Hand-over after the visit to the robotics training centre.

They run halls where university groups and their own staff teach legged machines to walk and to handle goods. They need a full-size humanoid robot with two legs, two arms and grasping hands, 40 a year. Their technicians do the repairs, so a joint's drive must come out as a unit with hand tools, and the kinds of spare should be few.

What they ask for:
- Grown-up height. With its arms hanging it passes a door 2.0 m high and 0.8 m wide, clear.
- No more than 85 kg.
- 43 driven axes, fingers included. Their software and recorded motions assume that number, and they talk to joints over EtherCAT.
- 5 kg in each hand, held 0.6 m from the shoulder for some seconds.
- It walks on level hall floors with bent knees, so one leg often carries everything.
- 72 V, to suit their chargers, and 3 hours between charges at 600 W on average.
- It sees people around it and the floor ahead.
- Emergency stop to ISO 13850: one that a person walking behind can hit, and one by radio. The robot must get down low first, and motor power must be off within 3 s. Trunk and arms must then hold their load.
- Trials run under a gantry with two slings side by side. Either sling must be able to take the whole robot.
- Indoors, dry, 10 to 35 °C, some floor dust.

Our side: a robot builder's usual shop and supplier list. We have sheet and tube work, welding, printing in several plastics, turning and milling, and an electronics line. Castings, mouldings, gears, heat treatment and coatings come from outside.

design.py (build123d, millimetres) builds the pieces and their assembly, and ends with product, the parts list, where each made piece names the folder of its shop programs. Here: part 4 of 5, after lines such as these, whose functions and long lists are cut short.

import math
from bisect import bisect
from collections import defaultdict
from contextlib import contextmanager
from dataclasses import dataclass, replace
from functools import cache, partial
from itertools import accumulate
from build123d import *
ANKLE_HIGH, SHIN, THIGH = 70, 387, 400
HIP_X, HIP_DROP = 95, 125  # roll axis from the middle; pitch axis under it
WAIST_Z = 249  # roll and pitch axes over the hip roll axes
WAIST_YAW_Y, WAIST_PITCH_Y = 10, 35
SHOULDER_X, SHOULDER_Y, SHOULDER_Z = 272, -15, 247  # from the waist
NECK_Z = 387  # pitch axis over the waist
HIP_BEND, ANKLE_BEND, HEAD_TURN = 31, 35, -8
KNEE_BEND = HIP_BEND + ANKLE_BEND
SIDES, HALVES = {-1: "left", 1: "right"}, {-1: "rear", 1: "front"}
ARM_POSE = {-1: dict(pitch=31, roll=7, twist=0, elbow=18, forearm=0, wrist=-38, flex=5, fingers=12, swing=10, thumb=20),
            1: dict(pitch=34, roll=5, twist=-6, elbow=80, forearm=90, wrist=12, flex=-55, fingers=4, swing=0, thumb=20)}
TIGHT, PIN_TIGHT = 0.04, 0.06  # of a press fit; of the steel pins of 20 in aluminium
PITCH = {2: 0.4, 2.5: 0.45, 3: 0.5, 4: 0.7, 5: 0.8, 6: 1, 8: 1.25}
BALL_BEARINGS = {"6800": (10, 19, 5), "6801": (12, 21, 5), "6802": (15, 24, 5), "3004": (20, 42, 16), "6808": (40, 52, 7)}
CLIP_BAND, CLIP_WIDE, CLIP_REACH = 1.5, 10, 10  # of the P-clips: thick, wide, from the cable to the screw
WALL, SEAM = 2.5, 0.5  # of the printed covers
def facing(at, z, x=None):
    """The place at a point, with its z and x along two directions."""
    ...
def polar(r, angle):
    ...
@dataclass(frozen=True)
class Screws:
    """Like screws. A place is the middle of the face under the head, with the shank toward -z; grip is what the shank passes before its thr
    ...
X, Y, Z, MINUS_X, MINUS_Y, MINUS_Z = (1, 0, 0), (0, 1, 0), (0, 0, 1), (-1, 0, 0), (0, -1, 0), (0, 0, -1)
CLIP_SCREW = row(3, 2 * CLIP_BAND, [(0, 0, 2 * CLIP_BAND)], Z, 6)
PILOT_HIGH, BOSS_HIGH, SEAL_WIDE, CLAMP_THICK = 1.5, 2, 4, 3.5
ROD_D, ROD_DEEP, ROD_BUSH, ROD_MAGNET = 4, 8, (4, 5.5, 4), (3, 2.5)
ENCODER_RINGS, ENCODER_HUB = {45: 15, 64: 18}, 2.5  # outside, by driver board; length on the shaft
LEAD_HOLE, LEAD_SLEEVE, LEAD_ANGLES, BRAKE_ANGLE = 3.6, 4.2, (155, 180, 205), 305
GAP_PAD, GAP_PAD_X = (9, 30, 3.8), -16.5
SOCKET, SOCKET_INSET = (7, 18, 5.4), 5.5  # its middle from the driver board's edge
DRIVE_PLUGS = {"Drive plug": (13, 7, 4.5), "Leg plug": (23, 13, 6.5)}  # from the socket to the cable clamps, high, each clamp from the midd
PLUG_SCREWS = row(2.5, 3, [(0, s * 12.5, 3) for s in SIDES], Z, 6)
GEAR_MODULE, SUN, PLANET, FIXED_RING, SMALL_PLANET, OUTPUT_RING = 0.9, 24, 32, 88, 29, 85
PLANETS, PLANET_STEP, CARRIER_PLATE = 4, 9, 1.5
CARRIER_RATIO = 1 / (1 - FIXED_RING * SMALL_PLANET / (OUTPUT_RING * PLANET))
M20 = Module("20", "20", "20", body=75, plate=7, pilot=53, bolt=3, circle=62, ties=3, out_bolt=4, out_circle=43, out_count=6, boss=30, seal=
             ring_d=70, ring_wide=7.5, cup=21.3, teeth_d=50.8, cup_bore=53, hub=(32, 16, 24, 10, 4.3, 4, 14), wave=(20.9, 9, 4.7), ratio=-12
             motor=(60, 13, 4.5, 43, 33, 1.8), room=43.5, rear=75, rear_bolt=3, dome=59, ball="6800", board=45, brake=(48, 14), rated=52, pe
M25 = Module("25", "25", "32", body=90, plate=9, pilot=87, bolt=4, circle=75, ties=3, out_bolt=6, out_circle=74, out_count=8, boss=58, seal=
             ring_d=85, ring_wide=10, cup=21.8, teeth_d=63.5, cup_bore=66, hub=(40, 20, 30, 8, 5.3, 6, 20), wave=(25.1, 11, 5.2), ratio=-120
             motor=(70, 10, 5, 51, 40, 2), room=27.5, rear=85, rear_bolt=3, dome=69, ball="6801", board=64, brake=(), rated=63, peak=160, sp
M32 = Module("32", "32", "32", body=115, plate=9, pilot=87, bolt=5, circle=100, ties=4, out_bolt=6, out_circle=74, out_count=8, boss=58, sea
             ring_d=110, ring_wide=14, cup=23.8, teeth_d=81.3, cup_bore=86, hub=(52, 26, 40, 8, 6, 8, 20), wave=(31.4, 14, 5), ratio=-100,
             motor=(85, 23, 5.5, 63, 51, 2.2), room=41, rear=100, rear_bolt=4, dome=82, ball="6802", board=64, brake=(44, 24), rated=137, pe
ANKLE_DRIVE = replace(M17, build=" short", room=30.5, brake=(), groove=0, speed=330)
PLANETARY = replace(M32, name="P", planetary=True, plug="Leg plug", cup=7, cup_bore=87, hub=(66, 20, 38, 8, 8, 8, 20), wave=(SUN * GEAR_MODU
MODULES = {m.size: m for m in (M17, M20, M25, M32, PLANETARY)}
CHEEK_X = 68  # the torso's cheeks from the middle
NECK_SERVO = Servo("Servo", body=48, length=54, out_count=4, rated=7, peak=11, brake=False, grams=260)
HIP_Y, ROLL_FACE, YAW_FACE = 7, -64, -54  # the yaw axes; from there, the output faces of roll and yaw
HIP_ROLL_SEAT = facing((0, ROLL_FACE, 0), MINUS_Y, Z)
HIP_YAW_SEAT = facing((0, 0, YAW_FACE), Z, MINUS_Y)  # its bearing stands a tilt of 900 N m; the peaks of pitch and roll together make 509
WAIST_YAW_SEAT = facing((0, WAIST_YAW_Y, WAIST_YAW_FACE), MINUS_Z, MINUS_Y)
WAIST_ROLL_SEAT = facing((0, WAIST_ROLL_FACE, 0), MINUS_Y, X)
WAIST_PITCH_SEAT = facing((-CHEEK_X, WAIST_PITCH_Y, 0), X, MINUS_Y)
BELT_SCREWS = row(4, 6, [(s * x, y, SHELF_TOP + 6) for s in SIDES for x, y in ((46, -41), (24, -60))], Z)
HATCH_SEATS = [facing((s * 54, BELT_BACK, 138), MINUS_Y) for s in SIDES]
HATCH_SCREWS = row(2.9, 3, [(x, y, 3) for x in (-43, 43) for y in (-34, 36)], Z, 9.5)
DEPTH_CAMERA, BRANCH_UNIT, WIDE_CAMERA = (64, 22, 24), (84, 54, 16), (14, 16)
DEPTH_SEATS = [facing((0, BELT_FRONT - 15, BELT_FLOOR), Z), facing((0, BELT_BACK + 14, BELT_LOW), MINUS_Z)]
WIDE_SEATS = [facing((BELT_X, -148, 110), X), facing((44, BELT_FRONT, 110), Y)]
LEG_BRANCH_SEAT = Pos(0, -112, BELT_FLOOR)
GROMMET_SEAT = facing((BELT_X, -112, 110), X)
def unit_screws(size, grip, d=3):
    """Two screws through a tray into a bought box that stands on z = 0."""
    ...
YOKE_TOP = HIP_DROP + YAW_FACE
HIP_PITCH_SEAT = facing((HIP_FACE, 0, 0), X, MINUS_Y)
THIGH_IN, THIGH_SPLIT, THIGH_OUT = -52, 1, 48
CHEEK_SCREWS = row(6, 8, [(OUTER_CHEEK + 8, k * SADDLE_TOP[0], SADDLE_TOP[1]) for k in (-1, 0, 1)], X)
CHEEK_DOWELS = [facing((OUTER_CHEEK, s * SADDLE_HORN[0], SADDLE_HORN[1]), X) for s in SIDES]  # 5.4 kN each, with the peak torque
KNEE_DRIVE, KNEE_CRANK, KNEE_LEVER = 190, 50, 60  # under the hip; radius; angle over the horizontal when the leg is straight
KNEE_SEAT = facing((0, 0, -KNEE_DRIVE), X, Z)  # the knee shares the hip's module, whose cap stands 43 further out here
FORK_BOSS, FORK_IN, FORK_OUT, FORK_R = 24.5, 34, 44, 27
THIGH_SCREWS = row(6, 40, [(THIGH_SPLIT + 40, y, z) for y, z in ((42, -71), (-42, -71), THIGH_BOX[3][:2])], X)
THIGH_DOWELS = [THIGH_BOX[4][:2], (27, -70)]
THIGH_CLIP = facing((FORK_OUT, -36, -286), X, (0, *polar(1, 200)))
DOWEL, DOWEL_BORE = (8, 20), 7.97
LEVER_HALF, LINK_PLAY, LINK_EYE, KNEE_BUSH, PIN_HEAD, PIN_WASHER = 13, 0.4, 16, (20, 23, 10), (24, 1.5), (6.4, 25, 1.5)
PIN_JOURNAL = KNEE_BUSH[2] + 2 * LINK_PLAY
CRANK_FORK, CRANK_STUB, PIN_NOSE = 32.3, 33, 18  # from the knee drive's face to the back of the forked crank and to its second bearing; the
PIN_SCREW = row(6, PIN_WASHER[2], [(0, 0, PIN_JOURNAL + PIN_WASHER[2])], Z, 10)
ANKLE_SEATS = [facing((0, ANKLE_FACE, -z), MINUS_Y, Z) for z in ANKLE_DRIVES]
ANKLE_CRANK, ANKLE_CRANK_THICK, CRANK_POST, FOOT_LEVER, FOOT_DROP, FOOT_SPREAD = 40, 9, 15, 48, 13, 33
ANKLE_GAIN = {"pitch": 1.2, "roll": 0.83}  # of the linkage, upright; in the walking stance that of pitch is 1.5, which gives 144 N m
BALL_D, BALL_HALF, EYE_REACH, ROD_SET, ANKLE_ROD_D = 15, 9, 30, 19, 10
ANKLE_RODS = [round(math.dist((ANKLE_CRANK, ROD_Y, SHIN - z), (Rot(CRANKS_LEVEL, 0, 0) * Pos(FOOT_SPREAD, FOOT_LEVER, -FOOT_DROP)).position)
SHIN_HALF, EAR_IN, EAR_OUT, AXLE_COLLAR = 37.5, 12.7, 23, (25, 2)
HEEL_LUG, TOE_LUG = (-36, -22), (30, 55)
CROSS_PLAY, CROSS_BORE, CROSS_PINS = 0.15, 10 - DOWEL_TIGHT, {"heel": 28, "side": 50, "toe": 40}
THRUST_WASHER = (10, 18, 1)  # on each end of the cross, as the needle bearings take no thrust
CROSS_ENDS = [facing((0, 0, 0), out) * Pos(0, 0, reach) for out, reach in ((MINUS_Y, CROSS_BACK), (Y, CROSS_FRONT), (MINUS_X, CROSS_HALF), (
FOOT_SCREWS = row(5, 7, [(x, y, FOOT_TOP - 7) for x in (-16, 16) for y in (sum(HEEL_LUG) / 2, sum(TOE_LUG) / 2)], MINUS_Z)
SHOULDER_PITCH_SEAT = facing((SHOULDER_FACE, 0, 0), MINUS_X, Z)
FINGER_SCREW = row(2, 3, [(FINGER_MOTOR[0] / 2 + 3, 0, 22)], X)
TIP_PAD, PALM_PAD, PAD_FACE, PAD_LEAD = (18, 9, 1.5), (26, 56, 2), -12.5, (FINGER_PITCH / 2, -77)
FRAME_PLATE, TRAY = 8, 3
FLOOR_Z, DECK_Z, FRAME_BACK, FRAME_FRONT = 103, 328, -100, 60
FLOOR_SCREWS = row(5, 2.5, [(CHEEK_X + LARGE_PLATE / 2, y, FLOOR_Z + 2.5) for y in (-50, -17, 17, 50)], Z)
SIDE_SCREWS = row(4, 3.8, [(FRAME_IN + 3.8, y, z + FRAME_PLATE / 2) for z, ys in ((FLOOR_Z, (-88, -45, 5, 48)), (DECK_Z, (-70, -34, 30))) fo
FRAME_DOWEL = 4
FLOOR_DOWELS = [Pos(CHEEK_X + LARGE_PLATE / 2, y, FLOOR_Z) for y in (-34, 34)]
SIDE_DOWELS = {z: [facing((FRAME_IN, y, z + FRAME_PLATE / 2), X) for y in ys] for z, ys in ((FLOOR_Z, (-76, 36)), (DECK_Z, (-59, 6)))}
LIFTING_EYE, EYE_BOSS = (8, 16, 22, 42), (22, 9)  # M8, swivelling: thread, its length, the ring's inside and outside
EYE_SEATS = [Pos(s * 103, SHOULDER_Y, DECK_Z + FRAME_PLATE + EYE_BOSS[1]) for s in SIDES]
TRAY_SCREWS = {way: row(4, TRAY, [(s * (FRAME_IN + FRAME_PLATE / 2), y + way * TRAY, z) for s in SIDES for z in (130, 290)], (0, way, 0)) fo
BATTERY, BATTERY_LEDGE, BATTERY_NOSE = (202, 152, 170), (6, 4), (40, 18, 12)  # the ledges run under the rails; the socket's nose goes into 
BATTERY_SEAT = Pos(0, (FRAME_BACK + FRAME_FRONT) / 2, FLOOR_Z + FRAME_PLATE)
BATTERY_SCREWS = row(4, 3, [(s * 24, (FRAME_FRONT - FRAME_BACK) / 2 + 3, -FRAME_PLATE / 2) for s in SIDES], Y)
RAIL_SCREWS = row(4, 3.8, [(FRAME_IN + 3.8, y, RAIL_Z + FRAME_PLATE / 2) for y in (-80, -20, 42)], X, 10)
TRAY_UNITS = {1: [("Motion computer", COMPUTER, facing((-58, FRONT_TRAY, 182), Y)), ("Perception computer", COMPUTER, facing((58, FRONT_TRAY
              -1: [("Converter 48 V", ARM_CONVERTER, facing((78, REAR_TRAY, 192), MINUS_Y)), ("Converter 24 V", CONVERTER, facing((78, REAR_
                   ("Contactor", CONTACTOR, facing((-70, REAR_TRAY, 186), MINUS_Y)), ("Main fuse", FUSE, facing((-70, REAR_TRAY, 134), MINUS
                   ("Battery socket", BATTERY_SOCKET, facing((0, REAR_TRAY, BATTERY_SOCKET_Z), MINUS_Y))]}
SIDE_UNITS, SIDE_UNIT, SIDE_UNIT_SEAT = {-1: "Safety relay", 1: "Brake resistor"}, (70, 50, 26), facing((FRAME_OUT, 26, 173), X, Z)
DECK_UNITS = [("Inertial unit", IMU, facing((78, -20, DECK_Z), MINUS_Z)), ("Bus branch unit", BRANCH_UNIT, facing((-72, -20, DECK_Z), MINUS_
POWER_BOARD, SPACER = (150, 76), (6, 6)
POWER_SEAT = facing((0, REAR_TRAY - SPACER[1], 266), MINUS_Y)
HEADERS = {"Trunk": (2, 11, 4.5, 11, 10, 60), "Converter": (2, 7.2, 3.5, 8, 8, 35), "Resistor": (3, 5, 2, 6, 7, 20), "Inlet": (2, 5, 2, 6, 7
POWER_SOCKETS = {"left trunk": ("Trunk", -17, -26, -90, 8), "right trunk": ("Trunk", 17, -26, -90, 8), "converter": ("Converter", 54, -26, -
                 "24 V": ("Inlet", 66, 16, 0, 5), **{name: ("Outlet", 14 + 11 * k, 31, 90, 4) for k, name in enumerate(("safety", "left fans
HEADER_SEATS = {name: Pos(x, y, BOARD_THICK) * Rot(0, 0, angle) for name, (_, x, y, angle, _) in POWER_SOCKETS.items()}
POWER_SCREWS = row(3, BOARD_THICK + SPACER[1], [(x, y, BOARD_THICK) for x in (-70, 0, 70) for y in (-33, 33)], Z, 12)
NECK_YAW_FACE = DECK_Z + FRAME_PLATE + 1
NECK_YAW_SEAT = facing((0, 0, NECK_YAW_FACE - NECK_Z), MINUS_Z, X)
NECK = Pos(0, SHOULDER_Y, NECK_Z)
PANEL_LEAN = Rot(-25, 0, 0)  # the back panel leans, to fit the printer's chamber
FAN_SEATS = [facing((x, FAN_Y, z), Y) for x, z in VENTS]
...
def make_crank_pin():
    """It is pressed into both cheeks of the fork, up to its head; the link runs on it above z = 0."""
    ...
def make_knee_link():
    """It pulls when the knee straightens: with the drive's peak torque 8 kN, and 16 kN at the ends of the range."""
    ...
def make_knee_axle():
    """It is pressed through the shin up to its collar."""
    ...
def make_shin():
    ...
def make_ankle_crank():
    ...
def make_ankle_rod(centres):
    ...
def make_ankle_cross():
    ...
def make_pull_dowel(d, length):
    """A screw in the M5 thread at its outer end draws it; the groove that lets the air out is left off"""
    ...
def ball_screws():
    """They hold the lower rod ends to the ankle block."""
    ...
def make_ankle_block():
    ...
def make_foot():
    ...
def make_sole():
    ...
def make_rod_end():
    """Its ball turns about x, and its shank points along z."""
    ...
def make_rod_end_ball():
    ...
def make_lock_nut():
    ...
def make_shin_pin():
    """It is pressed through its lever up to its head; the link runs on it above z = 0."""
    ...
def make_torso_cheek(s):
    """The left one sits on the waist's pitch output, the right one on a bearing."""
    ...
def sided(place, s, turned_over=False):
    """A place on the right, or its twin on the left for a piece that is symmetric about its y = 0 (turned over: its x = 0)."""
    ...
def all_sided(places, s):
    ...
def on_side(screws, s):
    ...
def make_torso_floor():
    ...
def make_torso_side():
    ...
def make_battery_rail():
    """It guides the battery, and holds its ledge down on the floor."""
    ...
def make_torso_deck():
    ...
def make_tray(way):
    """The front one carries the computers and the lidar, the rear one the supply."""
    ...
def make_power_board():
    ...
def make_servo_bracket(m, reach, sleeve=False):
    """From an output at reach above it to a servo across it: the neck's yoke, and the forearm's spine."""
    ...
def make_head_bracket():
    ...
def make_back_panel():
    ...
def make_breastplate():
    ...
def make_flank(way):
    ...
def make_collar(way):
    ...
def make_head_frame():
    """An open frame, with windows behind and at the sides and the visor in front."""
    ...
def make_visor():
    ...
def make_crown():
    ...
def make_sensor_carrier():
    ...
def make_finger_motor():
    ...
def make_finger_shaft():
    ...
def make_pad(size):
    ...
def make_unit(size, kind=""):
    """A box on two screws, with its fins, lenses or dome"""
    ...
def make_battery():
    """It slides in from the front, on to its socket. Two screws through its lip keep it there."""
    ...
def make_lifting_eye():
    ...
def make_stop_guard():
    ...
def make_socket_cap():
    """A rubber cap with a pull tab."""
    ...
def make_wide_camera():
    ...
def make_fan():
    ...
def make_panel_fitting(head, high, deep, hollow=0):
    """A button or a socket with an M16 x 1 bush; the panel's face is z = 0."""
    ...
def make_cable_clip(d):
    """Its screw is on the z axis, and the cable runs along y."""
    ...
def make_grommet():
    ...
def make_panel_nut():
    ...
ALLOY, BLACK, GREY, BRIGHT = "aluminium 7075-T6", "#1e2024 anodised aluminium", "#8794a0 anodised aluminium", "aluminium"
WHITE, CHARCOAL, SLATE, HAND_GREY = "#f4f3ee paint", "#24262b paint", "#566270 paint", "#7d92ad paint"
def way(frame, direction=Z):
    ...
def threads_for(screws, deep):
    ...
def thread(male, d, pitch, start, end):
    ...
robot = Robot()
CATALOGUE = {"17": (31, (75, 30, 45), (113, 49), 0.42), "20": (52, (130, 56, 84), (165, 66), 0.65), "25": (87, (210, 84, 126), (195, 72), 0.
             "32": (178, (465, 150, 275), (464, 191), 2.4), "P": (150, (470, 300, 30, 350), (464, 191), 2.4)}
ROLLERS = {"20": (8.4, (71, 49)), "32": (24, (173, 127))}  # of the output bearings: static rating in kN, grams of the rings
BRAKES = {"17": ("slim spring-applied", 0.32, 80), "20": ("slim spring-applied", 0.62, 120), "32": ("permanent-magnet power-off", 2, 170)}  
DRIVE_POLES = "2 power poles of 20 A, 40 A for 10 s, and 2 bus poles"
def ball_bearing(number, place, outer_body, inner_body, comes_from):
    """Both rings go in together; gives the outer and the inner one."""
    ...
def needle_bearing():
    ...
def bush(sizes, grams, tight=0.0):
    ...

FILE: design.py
def dowel(d, length):
    return robot.bought(f"Dowel pin {d}x{length}", partial(make_pin, d, length), f"hardened dowel pin {d} m6 x {length}, steel, ISO 8734", round(d * d * length / 162, 1), "hardened steel", "ground steel")


def dowels(places, d, frame, body, keeper):
    """Each is two diameters long, and is pressed half way into the piece that keeps it."""
    pins = [robot.copy(dowel(d, 2 * d), frame * place * Pos(0, 0, -d), body) for place in places]
    robot.step(pins, way(frame * places[0]), 3 * d)
    robot.joins += [[pin, keeper, "press"] for pin in pins]


def locating_pins(places, d, length, frame, body, keeper):
    """A round dowel and a diamond pin, pressed half way into their keeper. The diamond's lands stand across the line between them, so the holes' distance may stray."""
    first, second = (frame * place * Pos(0, 0, -length / 2) for place in places)
    diamond = robot.bought(f"Diamond pin {d}x{length}", partial(make_diamond_pin, d, length), f"hardened diamond locating pin {d} x {length}, straight, round m6 shank and relieved f7 head, steel",
                           round(d * d * length / 195, 1), "hardened steel", "ground steel")
    pins = [robot.copy(dowel(d, length), first, body), robot.copy(diamond, Location(Plane(second.position, first.position - second.position, way(second))), body)]
    robot.step(pins, way(first), length + d)
    robot.joins += [[pin, keeper, "press"] for pin in pins]


def cable_clip(name, d, place, body):
    robot.put(robot.bought(f"Cable clip {d}", partial(make_cable_clip, d), f"nylon cable clip for {d} mm, {CLIP_WIDE} wide, M3", 0.7, "PA6", "black plastic"), place, body, way(place), 10)
    robot.screw(CLIP_SCREW, place, body)
    robot.clips[name] = (body, place * Pos(-CLIP_REACH, 0, d / 2 + CLIP_BAND))


def power_socket(name, board_seat, board):
    kind, *_, d = POWER_SOCKETS[name]
    (poles, pitch, *_, amps), size, place = HEADERS[kind], header_size(kind), board_seat * HEADER_SEATS[name]
    rating, grams = f"{poles} poles at {pitch} mm, {amps} A, twice that for 10 s", round(math.prod(size) / 400, 1)
    socket = robot.put(robot.bought(f"{kind} socket", partial(make_socket, size), f"keyed through-hole board socket, {rating}", grams, "PA6 and brass", "black plastic"), place, "torso", way(place), solder=board)
    kind = robot.bought(f"{kind} plug", partial(make_angled_plug, size, d + 2), f"keyed angled cable plug with friction lock, {rating}", grams, "PA6 and brass", "black plastic")
    robot.put(kind, place * Pos(0, 0, size[2]), "torso", way(place), 15, press=socket)
    robot.sockets[name] = ("torso", place * Pos(size[0] / 2, 0, size[2] + d / 2 + 1), 0)


def gear_part(m, k):
    """Of the bought gear set: 0 its fixed ring, 1 its output, 2 its input, 3 the planets."""
    size = m.size
    (torque, grams, *_), wall = CATALOGUE[size], (m.wave[0] - m.wave[1]) / 2
    threads = {2: threads_for(Screws(3, 3.5 - wall, (set_screw_seat(MODULES[size]),)), wall)}
    if m.planetary:
        sold = (f"compound planetary reducer with two ring gears (Wolfrom), case-hardened set cut to order, module {GEAR_MODULE}, sun {SUN}, {PLANETS} planets {PLANET} and {SMALL_PLANET}, "
                f"rings {FIXED_RING} and {OUTPUT_RING} teeth, {m.ratio:.1f} to 1, {torque} N m, 400 N m peak, lengths of nose and hub within 0.02")
        name, make = (("Ring gear", make_circular_spline), ("Output gear", make_output_gear), ("Sun gear", make_wave_generator), ("Planet carrier", make_planet_carrier))[k]
        threads[1] = threads_for(m.gear_screws, m.hub[4])
    else:
        sold = f"strain wave reducer, high-torque cup set of size {size}, inward hub, cup drilled to order, {-m.ratio} to 1, {torque} N m rated"
        name, make = (("Circular spline", make_circular_spline), ("Flexspline", make_flexspline), ("Wave generator", make_wave_generator))[k]
    return robot.bought(f"{name} {size}", partial(make, MODULES[size]), sold, grams[k], "bearing steel" if k == 2 else "alloy steel", "bright steel" if k else "grey steel", threads.get(k, ()))


def output_half(m, seat, output, fixed, moving):
    """Gives the flange and the gear set's output."""
    rear, front, (rating, roller_grams) = way(seat), way(seat, MINUS_Z), ROLLERS[m.front]
    rollers = "crossed roller bearing {} x {} x {}, one-piece rings, width selected within 0.02, {} kN static".format(*m.roller, rating)
    housing = robot.put(robot.made(f"Gear housing {m.name}", partial(make_gear_housing, m)), seat, fixed)
    seal = robot.bought(f"Shaft seal {m.front}", partial(make_ring, *m.seal, SEAL_WIDE, 0.6), "rotary shaft seal {} x {} x 4".format(*m.seal), m.seal[0] / 10, "rubber NBR", "black rubber")
    robot.put(seal, seat * Pos(0, 0, m.face - PILOT_HIGH), fixed, front, press=housing)
    races = [robot.copy(robot.bought(f"Output bearing {m.front} {which} ring", partial(make_race, m.roller, which == "outer", 0.44), rollers, grams, "bearing steel", "ground steel"), seat * Pos(0, 0, m.z_roller), body)
             for which, grams, body in zip(("outer", "inner"), roller_grams, (fixed, moving))]
    robot.step(races, rear)
    flange = robot.put(robot.made(f"Output flange {m.name}", partial(make_output_flange, m), BRIGHT), output, moving, front)
    dowels([m.dowel_seat * Rot(180, 0, 0)], m.out_bolt, output, moving, flange)
    if not m.planetary:
        if not m.nose:
            robot.put(robot.made(f"Bearing sleeve {m.name}", partial(make_bearing_sleeve, m), BRIGHT), seat, fixed, rear)
        robot.put(robot.made(f"Clamp ring {m.name}", partial(make_clamp_ring, m), BRIGHT), output, moving, rear)
    slow = robot.put(gear_part(m, 1), output, moving, rear)
    for k in (0, 1):  # crosswise
        robot.screw((m.gear_screws if m.planetary else m.hub_screws).only(*range(k, m.hub[3], 2)), output, moving)
    return flange, slow

def motor_half(m, name, seat, fixed, brake):
    """Gives stator, rotor and the gear set's input. With the encoder ring pulled off, the end plate lifts off with its bearing and brake."""
    f, rotor_body, rear, front = MODULES[m.frame], f"{name} rotor", way(seat), way(seat, MINUS_Z)
    *_, motor_grams, torque = CATALOGUE[m.frame]
    motor = f"potted frameless motor {m.motor[0]} x {m.motor[1]} for 48 to 72 V, 20 poles, {torque} N m rated, {2.8 * torque:.1f} N m peak"

    def at(z):
        return seat * Pos(0, 0, z)
    half, place, rear_end = m.motor_frame, at(m.z_motor - f.z_motor), at(m.z_end - f.z_end)
    case = robot.put(robot.made(f"Motor housing {m.frame}{m.build}", partial(make_motor_housing, half)), place, fixed)
    first = ball_bearing(m.ball, at(m.z_motor + 1.5), fixed, rotor_body, rear)
    robot.joins.append([first[0], case, "glue"])
    stator = robot.put(robot.bought(f"Stator {m.frame}", partial(make_stator, f), motor, motor_grams[0], "laminated steel and potted copper", "copper"), place, fixed, rear, glue=case)
    shaft = robot.put(robot.made(f"Rotor shaft {m.frame}{m.build}", partial(make_rotor_shaft, half), BRIGHT), place, rotor_body, rear, press=first[1])
    magnets = robot.bought(f"Rotor {m.frame}", partial(make_ring, m.motor[4], m.motor[3] - 1.2, m.motor[1] + 4, 0.3), motor, motor_grams[1], "steel ring with neodymium magnets", "nickel")
    rotor = robot.put(magnets, at(m.z_stack - 2), rotor_body, rear, glue=shaft)
    with robot.group(f"{name} end plate", rear):
        plate = robot.put(robot.made(f"End plate {m.frame}", partial(make_end_plate, f)), rear_end, fixed)
        long = round(m.z_board - m.z_end - m.groove, 1)
        sleeve = robot.bought(f"Lead sleeve {long:g}", partial(make_ring, LEAD_HOLE, LEAD_SLEEVE - 0.1, long), f"insulating grommet sleeve {LEAD_HOLE} x {long:g}", 0.03, "PA6", "white plastic")
        robot.step(sleeves := [robot.copy(sleeve, at(m.z_end + m.groove) * p, fixed) for p in lead_places(m.board)[:len(LEAD_ANGLES) + brake]], rear)
        robot.joins += [[one, plate, "glue"] for one in sleeves]
        if m.board == M32.board:  # under the bridge
            soft = robot.bought("Gap pad", partial(make_pad, GAP_PAD), "thermal gap pad 9 x 30 x 4.5, 3 W/m K, self-adhesive", 3, "filled silicone", "grey rubber")
            robot.put(soft, at(m.z_board - GAP_PAD[2]) * Pos(GAP_PAD_X, 0, 0), fixed, rear, glue=plate)
        second = ball_bearing(m.ball, at(m.z_end), fixed, rotor_body, front)
        robot.joins.append([second[0], plate, "glue"])
        if brake:
            kind, holds, grams = BRAKES[m.frame]
            sold = "{} brake {} N m, 24 V, {} x {}, hub with two flats".format(kind, holds, *m.brake)
            robot.step([robot.copy(robot.bought(f"Brake {m.frame}", partial(make_brake, f), sold, 0.88 * grams, "steel", "zinc steel", threads_for(f.brake_screws, 4.5)), place, fixed),
                        robot.copy(robot.bought(f"Brake disc {m.frame}", partial(make_brake_disc, f), sold, 0.12 * grams, "steel", "blackened steel"), place, rotor_body)], front)
            robot.screw(m.brake_screws, seat, fixed)
    fast = robot.put(gear_part(m, 2), seat, rotor_body, front, glue=shaft)
    robot.put(robot.bought("Set screw M3x4", make_set_screw, "ISO4026 M3x4"), seat * set_screw_seat(m), rotor_body, way(seat, X))
    seat_d = BALL_BEARINGS[m.ball][0] - 2
    sold = f"encoder ring magnet {ENCODER_RINGS[m.board]} x {seat_d} x {ENCODER_HUB}, 20 poles, on a push-on steel hub"
    robot.put(robot.bought(f"Rotor encoder ring {seat_d}", partial(make_encoder_ring, f), sold, 2, "neodymium on steel", "nickel"), at(m.z_magnet - ENCODER_HUB), rotor_body, rear, press=shaft)
    robot.put(bush(ROD_BUSH, 0.3), at(m.z_magnet - ROD_BUSH[2] - 5), rotor_body, rear, glue=shaft)  # it steadies the encoder rod
    return stator, rotor, fast


def close_module(m, seat, fixed, cap):
    f, rear = MODULES[m.frame], way(seat)
    board = robot.put(robot.made(f"Driver board {m.board}", partial(make_driver_board, m.board), "green", "FR4"), seat * Pos(0, 0, m.z_board), fixed, rear)
    robot.put(robot.bought("Drive socket", partial(make_socket, SOCKET), f"keyed through-hole board socket, {DRIVE_POLES}", 1.5, "PA6 and brass", "black plastic"), seat * m.plug_seat * Pos(0, 0, -SOCKET[2]), fixed, rear, solder=board)
    robot.screw(m.board_screws, seat, fixed)
    robot.put(robot.made(cap or f"Cap {m.frame}", partial(make_cap, f, cap), GREY if cap else BLACK), seat * Pos(0, 0, m.z_end - f.z_end), fixed, rear)
    robot.screw(m.cap_screws, seat, fixed)


def plug_in(m, name, seat, fixed):
    rear, (reach, high, apart) = way(seat), DRIVE_PLUGS[m.plug]
    sold = f"keyed screw-down loop-through plug, {DRIVE_POLES}, with clamps for two cables of up to {high - 2} mm"
    robot.put(robot.bought(m.plug, partial(make_drive_plug, m.plug), sold, round(reach * high / 20), "PA6 and brass", "black plastic"), seat * m.plug_seat, fixed, rear, 8)
    robot.screw(PLUG_SCREWS, seat * m.plug_seat, fixed)
    robot.sockets[name] = (fixed, seat * m.plug_seat * Pos(reach, 0, high / 2), apart)


def joint_module(m, name, seat, output, fixed, moving, follows=None, brake=False, cap="", by_cap=False):
    """A module, built aside and put on its seat. output: the place of its flange, which turns with the next link."""
    rear, front, geared = way(seat), way(seat, MINUS_Z), []
    with robot.group(f"{name} module", front if by_cap else rear):
        if m.nose:
            robot.put(robot.made(f"Bearing sleeve {m.name}", partial(make_nose_sleeve, m)), seat, fixed)
        else:
            flange, slow = output_half(m, seat, output, fixed, moving)
        if m.planetary:
            geared.append((f"{name} planets", CARRIER_RATIO, robot.put(gear_part(m, 3), seat, f"{name} planets", rear)))
        robot.put(gear_part(m, 0), seat, fixed, rear)
        with robot.group(f"{name} motor", rear):
            stator, rotor, fast = motor_half(m, name, seat, fixed, brake)
        if m.nose:  # its bearing covers the sleeve's screws, so the cup goes in last, while the rotor is turned slowly
            robot.screw(m.sleeve_screws, seat, fixed)
            with robot.group(f"{name} output", front):
                flange, slow = output_half(m, seat, output, fixed, moving)
        robot.screw(m.tie_screws, seat, fixed)
        if by_cap:
            robot.screw(m.more_ties, seat, fixed)
        rod = robot.put(robot.made(f"Encoder rod {m.size}{m.build}", partial(make_encoder_rod, m), "stainless steel", "stainless steel 303"), output, moving, rear, glue=flange)
        magnet = robot.bought("Output encoder magnet", partial(make_pin, *ROD_MAGNET), "diametric neodymium encoder magnet {} x {}".format(*ROD_MAGNET), 0.13, "neodymium", "nickel")
        robot.put(magnet, output * Pos(0, 0, m.z_magnet - ROD_MAGNET[1]), moving, rear, glue=rod)
        close_module(m, seat, fixed, cap)
        if not by_cap:
            plug_in(m, name, seat, fixed)
    driven = next(j for j in robot.joints if j["name"] == (follows or name))
    train = [(driven["name"], round(rear.dot(Vector(driven["axis"]))), slow), *geared, (f"{name} rotor", m.ratio, fast)]
    for (slower, its_turns, its_gear), (body, turns, gear) in zip(train, train[1:]):
        robot.hinge(body, fixed, body, seat, Z)
        robot.couples.append({"follows": body, "drive": slower, "ratio": turns / its_turns, "between": [gear, its_gear], "unit": True})
    robot.drives.append({"joint": name, "by": [stator, rotor], "rated": m.rated, "peak": m.peak, "speed": m.speed, "brake": brake})
    wire_module(m, seat, fixed, brake)


def servo(m, name, seat, output, fixed, moving, comes_from):
    sold = (f"miniature strain wave servo actuator {m.body} x {m.length}, 100 to 1, {m.rated} N m rated, {m.peak} N m peak, 48 V, "
            f"with driver, two encoders, {'power-off brake, ' * m.brake}two keyed sockets and a 24 V outlet")
    parts = [robot.copy(robot.bought(f"{m.name} case", partial(make_servo_case, m), sold, m.grams - 45, "aluminium", BLACK, threads_for(m.front_screws, 8) + threads_for(m.rear_screws, 8)), seat, fixed),
             robot.copy(robot.bought(f"{m.name} output", partial(make_servo_output, m), sold, 45, "steel", "bright steel", threads_for(m.out_screws, 8)), output, moving)]
    robot.step(parts, comes_from)
    robot.drives.append({"joint": name, "by": parts, "rated": m.rated, "peak": m.peak, "speed": 360, "brake": m.brake})


def unit(name, size, seat, body, grip):
    sold, grams, kind, finish = UNITS[name]
    robot.put(robot.bought(name, partial(make_unit, size, kind), sold, grams, "aluminium", finish, threads_for(unit_screws(size, 0), 8)), seat, body, way(seat))
    robot.screw(unit_screws(size, grip), seat, body)
    robot.units[f"{body} {name}"] = (body, seat, size)


UNITS = {"Motion computer": ("motion control computer, EtherCAT master, 8 CAN, 24 V 35 W", 520, "fins", BLACK), "Perception computer": ("perception computer 400 TOPS, 24 V 100 W", 620, "fins", BLACK),
         "Lidar": ("360 degree dome lidar, 24 V 7 W", 265, "dome", "#16202c plastic"), "Converter 48 V": ("two-way DC-DC converter 72 V to 48 V, 48 A, half brick with heat sink", 260, "fins", BRIGHT),
         "Converter 24 V": ("DC-DC converter 72 V to 24 V, 15 A", 120, "fins", BRIGHT), "Contactor": ("DC contactor 100 V 200 A with precharge and mirror contact, 24 V coil with suppressor", 190, "", "black plastic"),
         "Main fuse": ("fuse 100 V 125 A in its holder", 45, "", "black plastic"), "Inertial unit": ("inertial measurement unit, 24 V 1 W", 40, "", "orange paint"),
         "Bus branch unit": ("EtherCAT branch unit with 5 joint bus ports, each with an electronic fuse of 3 to 40 A that passes twice that for 2 s, and a USB hub, 24 to 100 V, 3 W", 120, "", BRIGHT),
         "Depth camera": ("depth camera 640 x 400, USB 5 V 2 W", 50, "lenses", BRIGHT),
         "Stereo camera": ("stereo camera, USB 5 V 3 W", 75, "lenses", BLACK), "Microphone pod": ("microphone array with loudspeaker, USB 5 V 2 W", 60, "pod", "black plastic"),
         "Display": ("OLED display module, USB 5 V 1 W", 25, "", "black plastic"), "Brake resistor": ("aluminium-housed braking resistor 3.3 ohm, 2 kJ a pulse", 130, "fins", BRIGHT),
         "Safety relay": ("two-channel safety relay with radio stop receiver, monitored reset, one instant and two delayed contacts, 24 V 3 W", 110, "", "yellow plastic"),
         "Battery socket": ("floating finger-safe drawer socket, 2 poles of 150 A, 4 of 15 A and 4 signal poles", 70, "nose", "black plastic")}


def build_shin(s, side, shin):
    """The shin with its two ankle drives, the foot and the rods."""
    body, cross_body, foot_body = f"{side} shin", f"{side} ankle cross", f"{side} foot"
    foot = robot.hinge(f"{side} ankle pitch", body, cross_body, shin * Pos(0, 0, -SHIN) * Rot(ANKLE_BEND, 0, 0), X, (-27, 39), ANKLE_BEND)
    robot.hinge(f"{side} ankle roll", cross_body, foot_body, foot, Y, (-25, 25))
    frame = robot.put(robot.made("Shin", make_shin), shin, body)
    axle = robot.put(robot.made("Knee axle", make_knee_axle, "blackened steel", "alloy steel 42CrMo4"), shin * facing((0, 0, 0), X), body, X, press=frame)
    for k in SIDES:
        robot.put(needle_bearing(), shin * facing((k * EAR_OUT, 0, -SHIN), (-k, 0, 0)), body, (k, 0, 0), press=frame)
    d, outside, thick = THRUST_WASHER
    washer = robot.bought("Thrust washer", partial(make_ring, d + 0.2, outside, thick), f"dry-running polymer thrust washer {d} x {outside} x {thick}, 80 MPa static", 0.25, "PA66 with fibre and solid lubricant", "grey plastic")
    with robot.group(cross_body, way(shin, MINUS_Z)):
        cross = robot.put(robot.made("Ankle cross", make_ankle_cross, "blackened steel", "alloy steel 42CrMo4"), foot, cross_body)
        for seat in CROSS_ENDS:
            robot.put(washer, foot * seat, cross_body, way(foot * seat), 10, glue=cross)

    def pin(which, start, outward):
        long = CROSS_PINS[which]
        sold = f"hardened pull dowel pin {d} m6 x {long} with internal thread and air groove, steel, ISO 8735"
        kind = robot.bought(f"Dowel pin {d}x{long}", partial(make_pull_dowel, d, long), sold, round(0.55 * long), "hardened steel", "ground steel")
        robot.put(kind, foot * facing((0, 0, 0), outward) * Pos(0, 0, start), cross_body, outward, press=cross)
    pin("side", -CROSS_PINS["side"] / 2, X)  # it goes right through, and the other two stop against it
    with robot.group(f"{side} foot", MINUS_Z):
        plate = robot.put(robot.made("Foot", make_foot), foot, foot_body)
        block = robot.put(robot.made("Ankle block", make_ankle_block, "#4a5560 anodised aluminium"), foot, foot_body, Z)
        robot.screw(FOOT_SCREWS, foot, foot_body)
        robot.put(robot.made("Sole", make_sole, "black rubber", "rubber NR"), foot * Pos(0, 0, -ANKLE_HIGH), foot_body, MINUS_Z, glue=plate)
        for k, y in ((-1, HEEL_LUG[1]), (1, TOE_LUG[0])):
            robot.put(needle_bearing(), foot * facing((0, y + k, 0), (0, k, 0)), foot_body, (0, k, 0), press=block)
    pin("heel", d / 2, MINUS_Y)
    pin("toe", d / 2, Y)
    rods = []
    for seat, long, k, which, joint, other in zip(ANKLE_SEATS, ANKLE_RODS, (-s, s), ("upper", "lower"), ("pitch", "roll"), ("roll", "pitch")):
        crank_body, rod_body, seat = f"{side} {which} ankle crank", f"{side} {which} ankle rod", shin * seat
        low, ball = foot * facing((k * FOOT_SPREAD, FOOT_LEVER, -FOOT_DROP), (k, 0, 0)), facing((ANKLE_CRANK, 0, -CRANK_POST - BALL_HALF), MINUS_Z)
        to = (seat.inverse() * low).position - Vector(0, 0, ball.position.Z)
        angle = math.atan2(to.Y, to.X) + k * math.acos((to.length ** 2 + ANKLE_CRANK ** 2 - long ** 2) / (2 * ANKLE_CRANK * math.hypot(to.X, to.Y)))
        crank = robot.hinge(crank_body, body, crank_body, seat * Rot(0, 0, math.degrees(angle)), Z)
        joint_module(ANKLE_DRIVE, f"{side} ankle {joint}", seat, crank, body, crank_body, crank_body)
        gain = 2 * ANKLE_GAIN[joint]
        robot.drives[-1].update({"with": f"{side} ankle {other}", "rated": int(gain * ANKLE_DRIVE.rated), "peak": int(gain * ANKLE_DRIVE.peak), "speed": 220})
        robot.screw(ANKLE_DRIVE.front_screws, seat, body)
        robot.put(robot.made("Ankle crank", make_ankle_crank), crank, crank_body, way(seat, MINUS_Z))
        robot.screw(ANKLE_DRIVE.out_screws, crank, crank_body)
        rods.append((which, long, crank_body, rod_body, crank * ball, low))
    for which, long, crank_body, rod_body, high, low in rods:
        down = (low.position - high.position).normalized()
        ends = [Location(Plane(p.position, way(p) - along * way(p).dot(along), along)) for p, along in ((high, down), (low, -down))]
        sold = "high-misalignment rod end M6, male, bore 6, 30 degrees"
        with robot.group(rod_body, way(high)):
            robot.put(robot.made(f"Ankle rod {which}", partial(make_ankle_rod, long)), ends[0], rod_body)
            for end, centre, carrier in zip(ends, (high, low), (crank_body, foot_body)):
                with robot.group(f"{rod_body} end at {carrier}", way(end, MINUS_Z)):
                    robot.step([robot.copy(robot.bought("Rod end", make_rod_end, sold, 14, "steel", "zinc steel", thread(True, 6, 1, 12, EYE_REACH)), end, rod_body),
                                robot.copy(robot.bought("Rod end ball", make_rod_end_ball, sold, 10, "bearing steel", "bright steel"), centre, carrier)])
                    robot.put(robot.bought("Lock nut M6", make_lock_nut, "ISO4035 M6"), end * Pos(0, 0, ROD_SET - 3.2), rod_body, way(end))
        for centre, carrier in ((high, crank_body), (low, foot_body)):
            robot.screw(replace(ball_screws(), places=(Pos(0, 0, BALL_HALF),)), centre, carrier)
        robot.hinge(rod_body, crank_body, rod_body, ends[0], Z, kind="ball")
        robot.loops.append({"between": [rod_body, foot_body], "type": "ball", "at": list(low.position), "axis": list(down)})
    return frame, axle


def build_thigh(s, side, yoke):
    body, yoke_body, shin_body, crank_body, link_body = (f"{side} {n}" for n in ("thigh", "hip yaw link", "shin", "knee crank", "knee link"))
    outward, inward = (s, 0, 0), (-s, 0, 0)
    thigh = robot.hinge(f"{side} hip pitch", yoke_body, body, yoke * Rot(HIP_BEND, 0, 0), X, (-45, 105), HIP_BEND)
    shin = robot.hinge(f"{side} knee", body, shin_body, thigh * Pos(0, 0, -THIGH) * Rot(-KNEE_BEND, 0, 0), MINUS_X, (0, 120), KNEE_BEND)
    crank = robot.hinge(crank_body, body, crank_body, thigh * facing((0, 0, -KNEE_DRIVE), outward, (0, *polar(1, KNEE_LEVER - KNEE_BEND))), Z)
    pins = [crank * facing((KNEE_CRANK, 0, -LEVER_HALF), MINUS_Z), shin * facing((-s * LEVER_HALF, *polar(KNEE_CRANK, KNEE_LEVER)), inward)]
    link = robot.hinge(link_body, crank_body, link_body, facing(pins[0].position, inward, tuple(way(thigh, MINUS_Z))) * Pos(0, 0, LINK_PLAY), Z)
    robot.loops.append({"between": [link_body, shin_body], "at": list(pins[1].position), "axis": X})
    outer = robot.put(robot.made(f"Thigh outer {side}", make_thigh_outer if s > 0 else partial(mirrored, make_thigh_outer)), thigh, body)
    bearings = [ball_bearing("3004", thigh * facing((s * FORK_BOSS, 0, -THIGH), outward), body, shin_body, inward)]
    joint_module(PLANETARY, f"{side} knee", thigh * sided(KNEE_SEAT, s), crank, body, crank_body, crank_body)
    robot.screw(PLANETARY.front_screws, thigh * sided(KNEE_SEAT, s), body)
    with robot.group(shin_body, inward):
        lever, axle = build_shin(s, side, shin)
        robot.put(robot.made("Shin pin", make_shin_pin, "blackened steel", "alloy steel 42CrMo4"), pins[1], shin_body, outward, press=lever)
    with robot.group(crank_body, inward):
        lever = robot.put(robot.made("Knee crank", make_knee_crank), crank, crank_body)
        with robot.group(link_body, way(crank, X)):
            bar = robot.put(robot.made("Knee link", make_knee_link), link, link_body)
            for x in (0, THIGH - KNEE_DRIVE):
                robot.put(bush(KNEE_BUSH, 7.6, TIGHT), link * Pos(x, 0, 0), link_body, inward, press=bar)
        robot.put(robot.made("Crank pin", make_crank_pin, "blackened steel", "alloy steel 42CrMo4"), pins[0], crank_body, outward, press=lever)
        _, steady = ball_bearing("3004", crank * facing((0, 0, -CRANK_STUB), MINUS_Z), body, crank_body, inward)
        robot.joins.append([steady, lever, "press"])
    robot.screw(PLANETARY.out_screws, crank, crank_body)
    robot.put(robot.bought("Knee washer", partial(make_ring, *PIN_WASHER), "large or penny washer M6, 25 x 1.5, zinc steel", 5.4, "steel", "zinc steel"), pins[1] * Pos(0, 0, PIN_JOURNAL), shin_body, inward)
    robot.screw(PIN_SCREW, pins[1], shin_body)
    locating_pins([facing((s * THIGH_SPLIT, y, z), inward) for y, z in THIGH_DOWELS], *DOWEL, thigh, body, outer)
    with robot.group(f"{side} inner thigh", inward):
        inner = robot.put(robot.made(f"Thigh inner {side}", make_thigh_inner if s > 0 else partial(mirrored, make_thigh_inner)), thigh, body)
        bearings.append(ball_bearing("3004", thigh * facing((-s * FORK_BOSS, 0, -THIGH), inward), body, shin_body, outward))
        joint_module(PLANETARY, f"{side} hip pitch", yoke * sided(HIP_PITCH_SEAT, s), thigh * sided(HIP_PITCH_SEAT, s), yoke_body, body, by_cap=True)
        robot.steps[-1]["from"] = outward
        robot.screw(PLANETARY.out_screws, thigh * sided(HIP_PITCH_SEAT, s), body)
        trunnion = robot.put(robot.made("Hip trunnion", make_hip_trunnion), thigh * facing((s * THIGH_IN, 0, 0), inward), body, inward, press=inner)
    robot.screw(on_side(THIGH_SCREWS, s), thigh, body)
    cable_clip(body, 4, thigh * sided(THIGH_CLIP, s), body)
    for (outer_ring, inner_ring), half in zip(bearings, (outer, inner)):
        robot.joins += [[outer_ring, half, "glue"], [inner_ring, axle, "press"]]
    return trunnion


def build_leg(s, side, pelvis):
    roll_body, yaw_body, outward = f"{side} hip roll link", f"{side} hip yaw link", (s, 0, 0)
    hip = robot.hinge(f"{side} hip roll", "pelvis", roll_body, pelvis * Pos(s * HIP_X, HIP_Y, 0), (0, -s, 0), (-20, 20))
    yoke = robot.hinge(f"{side} hip yaw", roll_body, yaw_body, hip * Pos(0, 0, -HIP_DROP), (0, 0, -s), (-40, 40))
    seat = hip * sided(HIP_ROLL_SEAT, s)
    joint_module(M32, f"{side} hip roll", seat, seat, "pelvis", roll_body, cap="Hip roll cap")
    robot.screw(M32.front_screws, seat, "pelvis")
    robot.put(robot.made("Hip bracket", make_hip_bracket, GREY), hip, roll_body, Y)
    robot.screw(M32.out_screws, seat, roll_body)
    seat = hip * HIP_YAW_SEAT
    joint_module(M25, f"{side} hip yaw", seat, yoke * sided(Pos(0, 0, YOKE_TOP), s), roll_body, yaw_body)
    robot.steps[-1] = {"put": robot.steps[-1]["put"], "path": [[0, 0, 17], [0, 200, 0]]}
    robot.screw(M25.front_screws, seat, roll_body)
    turned_yoke = yoke * sided(Pos(), s)
    with robot.group(yaw_body, MINUS_Z):
        fork = robot.put(robot.made("Hip yoke", make_hip_yoke, GREY), turned_yoke, yaw_body)
        rings = ball_bearing("6808", turned_yoke * facing((THIGH_IN - 1, 0, 0), MINUS_X), yaw_body, f"{side} thigh", outward)
        dowels(CHEEK_DOWELS, DOWEL[0], turned_yoke, yaw_body, fork)
    robot.screw(M25.out_screws, turned_yoke * Pos(0, 0, YOKE_TOP), yaw_body)
    with robot.group(f"{side} leg", outward):
        trunnion = build_thigh(s, side, yoke)
    robot.steps[-1] = {"put": robot.steps[-1]["put"], "path": [[9 * s, 0, 0], [0, 0, -150]]}
    robot.joins += [[rings[0], fork, "glue"], [rings[1], trunnion, "press"]]
    robot.put(robot.made("Hip cheek", make_hip_cheek, GREY), turned_yoke, yaw_body, outward)
    robot.screw(CHEEK_SCREWS, turned_yoke, yaw_body)
    robot.screw(PLANETARY.rear_screws, turned_yoke * HIP_PITCH_SEAT, yaw_body)
    plug_in(PLANETARY, f"{side} hip pitch", yoke * sided(HIP_PITCH_SEAT, s), yaw_body)


def build_waist(pelvis):
    seat = pelvis * WAIST_YAW_SEAT
    waist = pelvis * Pos(0, 0, WAIST_Z)
    robot.hinge("waist yaw", "pelvis", "waist yoke", waist * Pos(0, WAIST_YAW_Y, 0), Z, (-45, 45))
    robot.hinge("waist roll", "waist yoke", "waist cross", waist, Y, (-15, 15))
    robot.hinge("waist pitch", "waist cross", "torso", waist * Pos(0, WAIST_PITCH_Y, 0), MINUS_X, (-17, 45))
    robot.frames.update({"pelvis": pelvis, "waist yoke": waist, "waist cross": waist, "torso": waist})
    joint_module(M32, "waist yaw", seat, seat, "pelvis", "waist yoke", brake=True, by_cap=True)
    robot.screw(M32.rear_screws, seat, "pelvis")
    plug_in(M32, "waist yaw", seat, "pelvis")
    with robot.group("waist housing", Z):
        for s, side in SIDES.items():
            housing = robot.put(robot.printed(f"Waist housing {side}", make_waist_housing if s > 0 else partial(mirrored, make_waist_housing), CHARCOAL), pelvis, "pelvis", (s, 0, 0))
            robot.put(robot.bought("Grommet", make_grommet, "push-in strain relief grommet that grips a 10 mm cable, for a 20 mm hole in a 3 mm wall", 2.6, "rubber", "black rubber"), pelvis * sided(GROMMET_SEAT, s), "pelvis", (s, 0, 0), 10, snap=housing)
            for place in WIDE_SEATS:
                robot.put(robot.bought("Wide-angle camera", make_wide_camera, "wide-angle bullet camera 14 x 20, USB 5 V", 9, "aluminium", "black plastic"), pelvis * sided(place, s), "pelvis", way(sided(place, s)), glue=housing)
        for place in DEPTH_SEATS:
            unit("Depth camera", DEPTH_CAMERA, pelvis * place, "pelvis", 3)
        unit("Bus branch unit", BRANCH_UNIT, pelvis * LEG_BRANCH_SEAT, "pelvis", 3)
    robot.screw(BELT_SCREWS, pelvis, "pelvis")
    for hatch in HATCH_SEATS:
        robot.put(robot.printed("Waist hatch", make_waist_hatch, SLATE), pelvis * hatch, "pelvis", MINUS_Y)
        robot.screw(HATCH_SCREWS, pelvis * hatch, "pelvis")
    robot.put(robot.made("Waist yoke", make_waist_yoke), waist, "waist yoke", Z)
    robot.screw(M32.out_screws, seat, "waist yoke")
    seat = waist * WAIST_ROLL_SEAT
    joint_module(M32, "waist roll", seat, seat, "waist yoke", "waist cross", brake=True)
    robot.screw(M32.front_screws, seat, "waist yoke")
    robot.put(robot.made("Waist cross", make_waist_cross), waist, "waist cross", Y)
    robot.screw(M32.out_screws, seat, "waist cross")
    seat = waist * WAIST_PITCH_SEAT
    joint_module(M32, "waist pitch", seat, seat, "waist cross", "torso", brake=True, cap="Trunnion cap")
    robot.screw(M32.front_screws, seat, "waist cross")
    return waist


def build_torso_side(s, side, torso):
    centre, seat, name = torso * Pos(s * SHOULDER_X, SHOULDER_Y, SHOULDER_Z), sided(SHOULDER_PITCH_SEAT, s), f"{side} shoulder pitch"
    shoulder = robot.hinge(name, "torso", f"{side} shoulder", centre * Rot(ARM_POSE[s]["pitch"], 0, 0), X, (-170, 170), ARM_POSE[s]["pitch"])
    with robot.group(f"{side} torso side", (s, 0, 0)):
        robot.put(robot.made(f"Torso side {side}", make_torso_side if s > 0 else partial(mirrored, make_torso_side)), torso, "torso")
        joint_module(M20, name, centre * seat, shoulder * Rot(0, 90 - 90 * s, 0) * SHOULDER_PITCH_SEAT, "torso", f"{side} shoulder", brake=True, by_cap=True)
        robot.screw(M20.rear_screws, centre * seat, "torso")
        plug_in(M20, name, centre * seat, "torso")
        cable_clip(f"{side} side", 5, torso * sided(SIDE_CLIP, s), "torso")
        unit(SIDE_UNITS[s], SIDE_UNIT, torso * sided(SIDE_UNIT_SEAT, s), "torso", FRAME_PLATE)
        robot.put(robot.made(f"Battery rail {side}", make_battery_rail if s > 0 else partial(mirrored, make_battery_rail)), torso, "torso", (-s, 0, 0))
        robot.screw(on_side(RAIL_SCREWS, s), torso, "torso")
    robot.screw(on_side(SIDE_SCREWS, s).only(0, 1, 2, 3), torso, "torso")

def build_torso(torso):
    cheeks = {-1: robot.put(robot.made("Torso cheek left", partial(make_torso_cheek, -1)), torso, "torso", MINUS_X)}
    robot.screw(M32.out_screws, torso * WAIST_PITCH_SEAT, "torso")
    with robot.group("right torso cheek", X):
        cheeks[1] = robot.put(robot.made("Torso cheek right", partial(make_torso_cheek, 1)), torso, "torso")
        rings = ball_bearing("6808", torso * facing((CHEEK_X, WAIST_PITCH_Y, 0), X), "torso", "waist cross", MINUS_X)
    robot.joins += [[rings[0], cheeks[1], "glue"], [rings[1], next(c for c in robot.bodies["waist cross"] if "Trunnion" in c), "press"]]
    for s in SIDES:
        locating_pins(all_sided(FLOOR_DOWELS, s), FRAME_DOWEL, 2 * FRAME_DOWEL, torso, "torso", cheeks[s])
    floor = robot.put(robot.made("Torso floor", make_torso_floor), torso, "torso", Z)
    for s in SIDES:
        robot.screw(on_side(FLOOR_SCREWS, s), torso, "torso")
        locating_pins(all_sided(SIDE_DOWELS[FLOOR_Z], s), FRAME_DOWEL, 2 * FRAME_DOWEL, torso, "torso", floor)
    build_torso_side(-1, "left", torso)
    neck = robot.hinge("neck yaw", "torso", "neck", torso * NECK * Rot(0, 0, HEAD_TURN), Z, (-80, 80), HEAD_TURN)
    with robot.group("torso deck", X):
        deck = robot.put(robot.made("Torso deck", make_torso_deck), torso, "torso")
        servo(NECK_SERVO, "neck yaw", torso * NECK * NECK_YAW_SEAT, neck * NECK_YAW_SEAT, "torso", "neck", MINUS_Z)
        robot.screw(NECK_SERVO.front_screws, torso * NECK * NECK_YAW_SEAT, "torso")
        for name, size, seat in DECK_UNITS:
            unit(name, size, torso * seat, "torso", FRAME_PLATE)
        d, long, *_ = LIFTING_EYE
        bolt = robot.bought("Lifting eye", make_lifting_eye, "swivelling lifting eye bolt M8, turns toward the pull, rated 300 kg from any side", 100, "steel", "zinc steel", thread(True, d, PITCH[d], 0, -long))
        for s, seat in zip(SIDES, EYE_SEATS):
            robot.put(bolt, torso * seat, "torso", Z)
            locating_pins(all_sided(SIDE_DOWELS[DECK_Z], s), FRAME_DOWEL, 2 * FRAME_DOWEL, torso, "torso", deck)
    build_torso_side(1, "right", torso)
    for s in SIDES:
        robot.screw(on_side(SIDE_SCREWS, s).only(4, 5, 6), torso, "torso")
    sold = ("lithium-ion battery 72 V 30 Ah, 19 cells in series, 150 A for 10 s, slide-in pack with protection board and thermistor; its main switch is off unless the power button's loop is closed, "
            "its 10 A auxiliary outlet is fused, and its 15 A charge port is fused and dead until the charger's pilot answers")
    robot.put(robot.bought("Battery", make_battery, sold, 11000, "cells in an aluminium case", "#2c4a78 paint"), torso * BATTERY_SEAT, "torso", Y, BATTERY[1] + 20)
    robot.screw(BATTERY_SCREWS, torso * BATTERY_SEAT, "torso")
    for k, which in ((-1, "Rear"), (1, "Front")):
        with robot.group(f"{which} tray", (0, k, 0)):
            robot.put(robot.made(f"{which} tray", partial(make_tray, k), BRIGHT, "aluminium 5052-H32"), torso, "torso")
            for name, size, seat in TRAY_UNITS[k]:
                unit(name, size, torso * seat, "torso", TRAY)
            if k < 0:
                spacer = robot.bought("Board spacer", partial(make_ring, 3.2, *SPACER), "nylon spacer sleeve 3.2 x 6 x 6", 0.2, "PA6", "white plastic")
                robot.step([robot.copy(spacer, torso * POWER_SEAT * p * Pos(0, 0, -POWER_SCREWS.grip), "torso") for p in POWER_SCREWS.places], MINUS_Y)
                with robot.group("power board", MINUS_Y):
                    board = robot.put(robot.made("Power board", make_power_board, "green", "FR4"), torso * POWER_SEAT, "torso")
                    for name in POWER_SOCKETS:
                        power_socket(name, torso * POWER_SEAT, board)
                robot.screw(POWER_SCREWS, torso * POWER_SEAT, "torso")
                for side, place in zip(SIDES.values(), TRAY_CLIPS):
                    cable_clip(f"{side} tray", 8, torso * place, "torso")
        robot.screw(TRAY_SCREWS[k], torso, "torso")
    return neck


def panel_fitting(name, sold, grams, finish, place, *sizes, raised=0):
    fitting = robot.put(robot.bought(name, partial(make_panel_fitting, *sizes), sold, grams, "PA6", finish, thread(True, 16, 1, 0, -9)), place * Pos(0, 0, raised), "torso", way(place))
    robot.put(robot.bought("Panel nut", make_panel_nut, "panel nut M16 x 1", 3, "brass", "nickel", thread(False, 16, 1, 0, 3)), place * Pos(0, 0, -WALL - 3), "torso", way(place, MINUS_Z))
    return fitting


def cover_torso(torso):
    for s, side in SIDES.items():
        for k, half in HALVES.items():
            robot.put(robot.printed(f"Flank {half} {side}", partial(make_flank, k) if s > 0 else partial(mirrored, make_flank, k), CHARCOAL), torso, "torso", (0.28 * s, 0.96 * k, 0))
        for screws in (FLANK_SCREWS, SEAM_SCREW):
            robot.screw(on_side(screws, s), torso, "torso")
    for k, half in HALVES.items():
        robot.put(robot.printed(f"Collar {half}", partial(make_collar, k), CHARCOAL), torso, "torso", (0, k, 0))
    robot.screw(COLLAR_SCREWS, torso, "torso")
    robot.put(robot.printed("Breastplate", make_breastplate, WHITE), torso, "torso", Y)
    robot.screw(PANEL_SCREWS[1], torso, "torso")
    with robot.group("back panel", MINUS_Y):
        robot.put(robot.printed("Back panel", make_back_panel, WHITE), torso * PANEL_LEAN.inverse(), "torso")
        for seat in FAN_SEATS:
            robot.put(robot.bought("Fan", make_fan, "fan 40 x 10, 24 V 1.4 W", 15, "PBT", "black plastic"), torso * seat, "torso", Y)
            robot.screw(FAN_SCREWS, torso * seat, "torso")
        robot.put(robot.bought("Stop guard", make_stop_guard, "guard collar for a 16 mm mushroom head", 6, "PA6", "black plastic"), torso * STOP_SEAT, "torso", MINUS_Y)
        panel_fitting("Stop button", "emergency stop button 16 mm, 30 mm head, twist release, 2 NC, 24 V 3 A", 24, "#d8432a plastic", torso * STOP_SEAT, 30, 20, 28, raised=STOP_GUARD[2])
        panel_fitting("Power button", "lit push button 16 mm, latching, 24 V 2 A", 14, "stainless steel", torso * SERVICE_SEATS[0], 20, 3, 24)
        service = panel_fitting("Service socket", "keyed panel socket M16, 8 poles, Ethernet", 18, "black plastic", torso * SERVICE_SEATS[1], *SERVICE_HEAD, 16, 15)
        charging = panel_fitting("Charging socket", "keyed panel socket M16, finger-safe, 2 poles 100 V 15 A and 2 pilot poles", 18, "black plastic", torso * SERVICE_SEATS[2], *SERVICE_HEAD, 16, 15)
        for socket, seat in zip((service, charging), SERVICE_SEATS[1:]):
            robot.put(robot.bought("Socket cap", make_socket_cap, "push-on rubber dust cap 22 mm with pull tab", 3, "rubber", "black rubber"), torso * seat * Rot(0, 0, -15), "torso", MINUS_Y, press=socket)
    for screws in (PANEL_SCREWS[-1], *HEM_SCREWS.values()):
        robot.screw(screws, torso, "torso")


def build_neck(neck):
    head = robot.hinge("neck pitch", "neck", "head", neck, X, (-30, 30))
    robot.put(robot.made("Neck yoke", partial(make_servo_bracket, NECK_SERVO, NECK_Z - NECK_YAW_FACE)), neck * Rot(180, 0, 0), "neck", Z)
    robot.screw(NECK_SERVO.out_screws, neck * NECK_YAW_SEAT, "neck")
    servo(NECK_SERVO, "neck pitch", neck * NECK_SERVO.seat, head * NECK_SERVO.seat, "neck", "head", way(neck, MINUS_X))
    robot.screw(NECK_SERVO.front_screws, neck * NECK_SERVO.seat, "neck")
    robot.put(robot.made("Head bracket", make_head_bracket), head, "head", way(head, X))
    robot.screw(NECK_SERVO.out_screws, head * NECK_SERVO.seat, "head")
    return head


def build_head(head):
    with robot.group("head frame", Z):
        frame = robot.put(robot.printed("Head frame", make_head_frame, "#1b1f27 paint"), head, "head")
        unit("Display", DISPLAY, head * DISPLAY_SEAT, "head", 3)
        robot.put(robot.made("Visor", make_visor, "clear", "resin"), head, "head", way(head, Y), glue=frame)
    robot.screw(HEAD_SCREWS, head, "head")
    with robot.group("head sensors", Z):
        robot.put(robot.made("Sensor carrier", make_sensor_carrier, BLACK, "aluminium 5052-H32"), head, "head")
        unit("Stereo camera", STEREO_CAMERA, head * STEREO_SEAT, "head", TRAY)
        unit("Microphone pod", MICROPHONE, head * MICROPHONE_SEAT, "head", TRAY)
    robot.screw(CARRIER_SCREWS, head, "head")
    robot.put(robot.printed("Crown", make_crown, WHITE), head, "head", Z)
    robot.screw(CROWN_SCREWS, head, "head")


def finger_motor(name, seat, output, fixed, moving, comes_from=None):
    sold = "micro servo with worm gear, horn and encoder, 13 x 10 x 43, 24 V, 1.5 N m peak"
    parts = [robot.copy(robot.bought("Finger motor", make_finger_motor, sold, 25, "steel", "grey steel", threads_for(FINGER_SCREW, 4.5)), seat, fixed),
             robot.copy(robot.bought("Finger motor shaft", make_finger_shaft, sold, 2.3, "steel", "bright steel"), output, moving)]
    robot.step(parts, comes_from)
    robot.drives.append({"joint": name, "by": parts, "rated": 0.6, "peak": 1.5, "speed": 170, "brake": False})
    return parts


def tip_pad(place, body, on):
    robot.put(robot.bought("Fingertip pad", partial(make_pad, TIP_PAD), "tactile sensor pad 18 x 9", 0.4, "rubber", "black rubber"), place, body, way(place), glue=on)
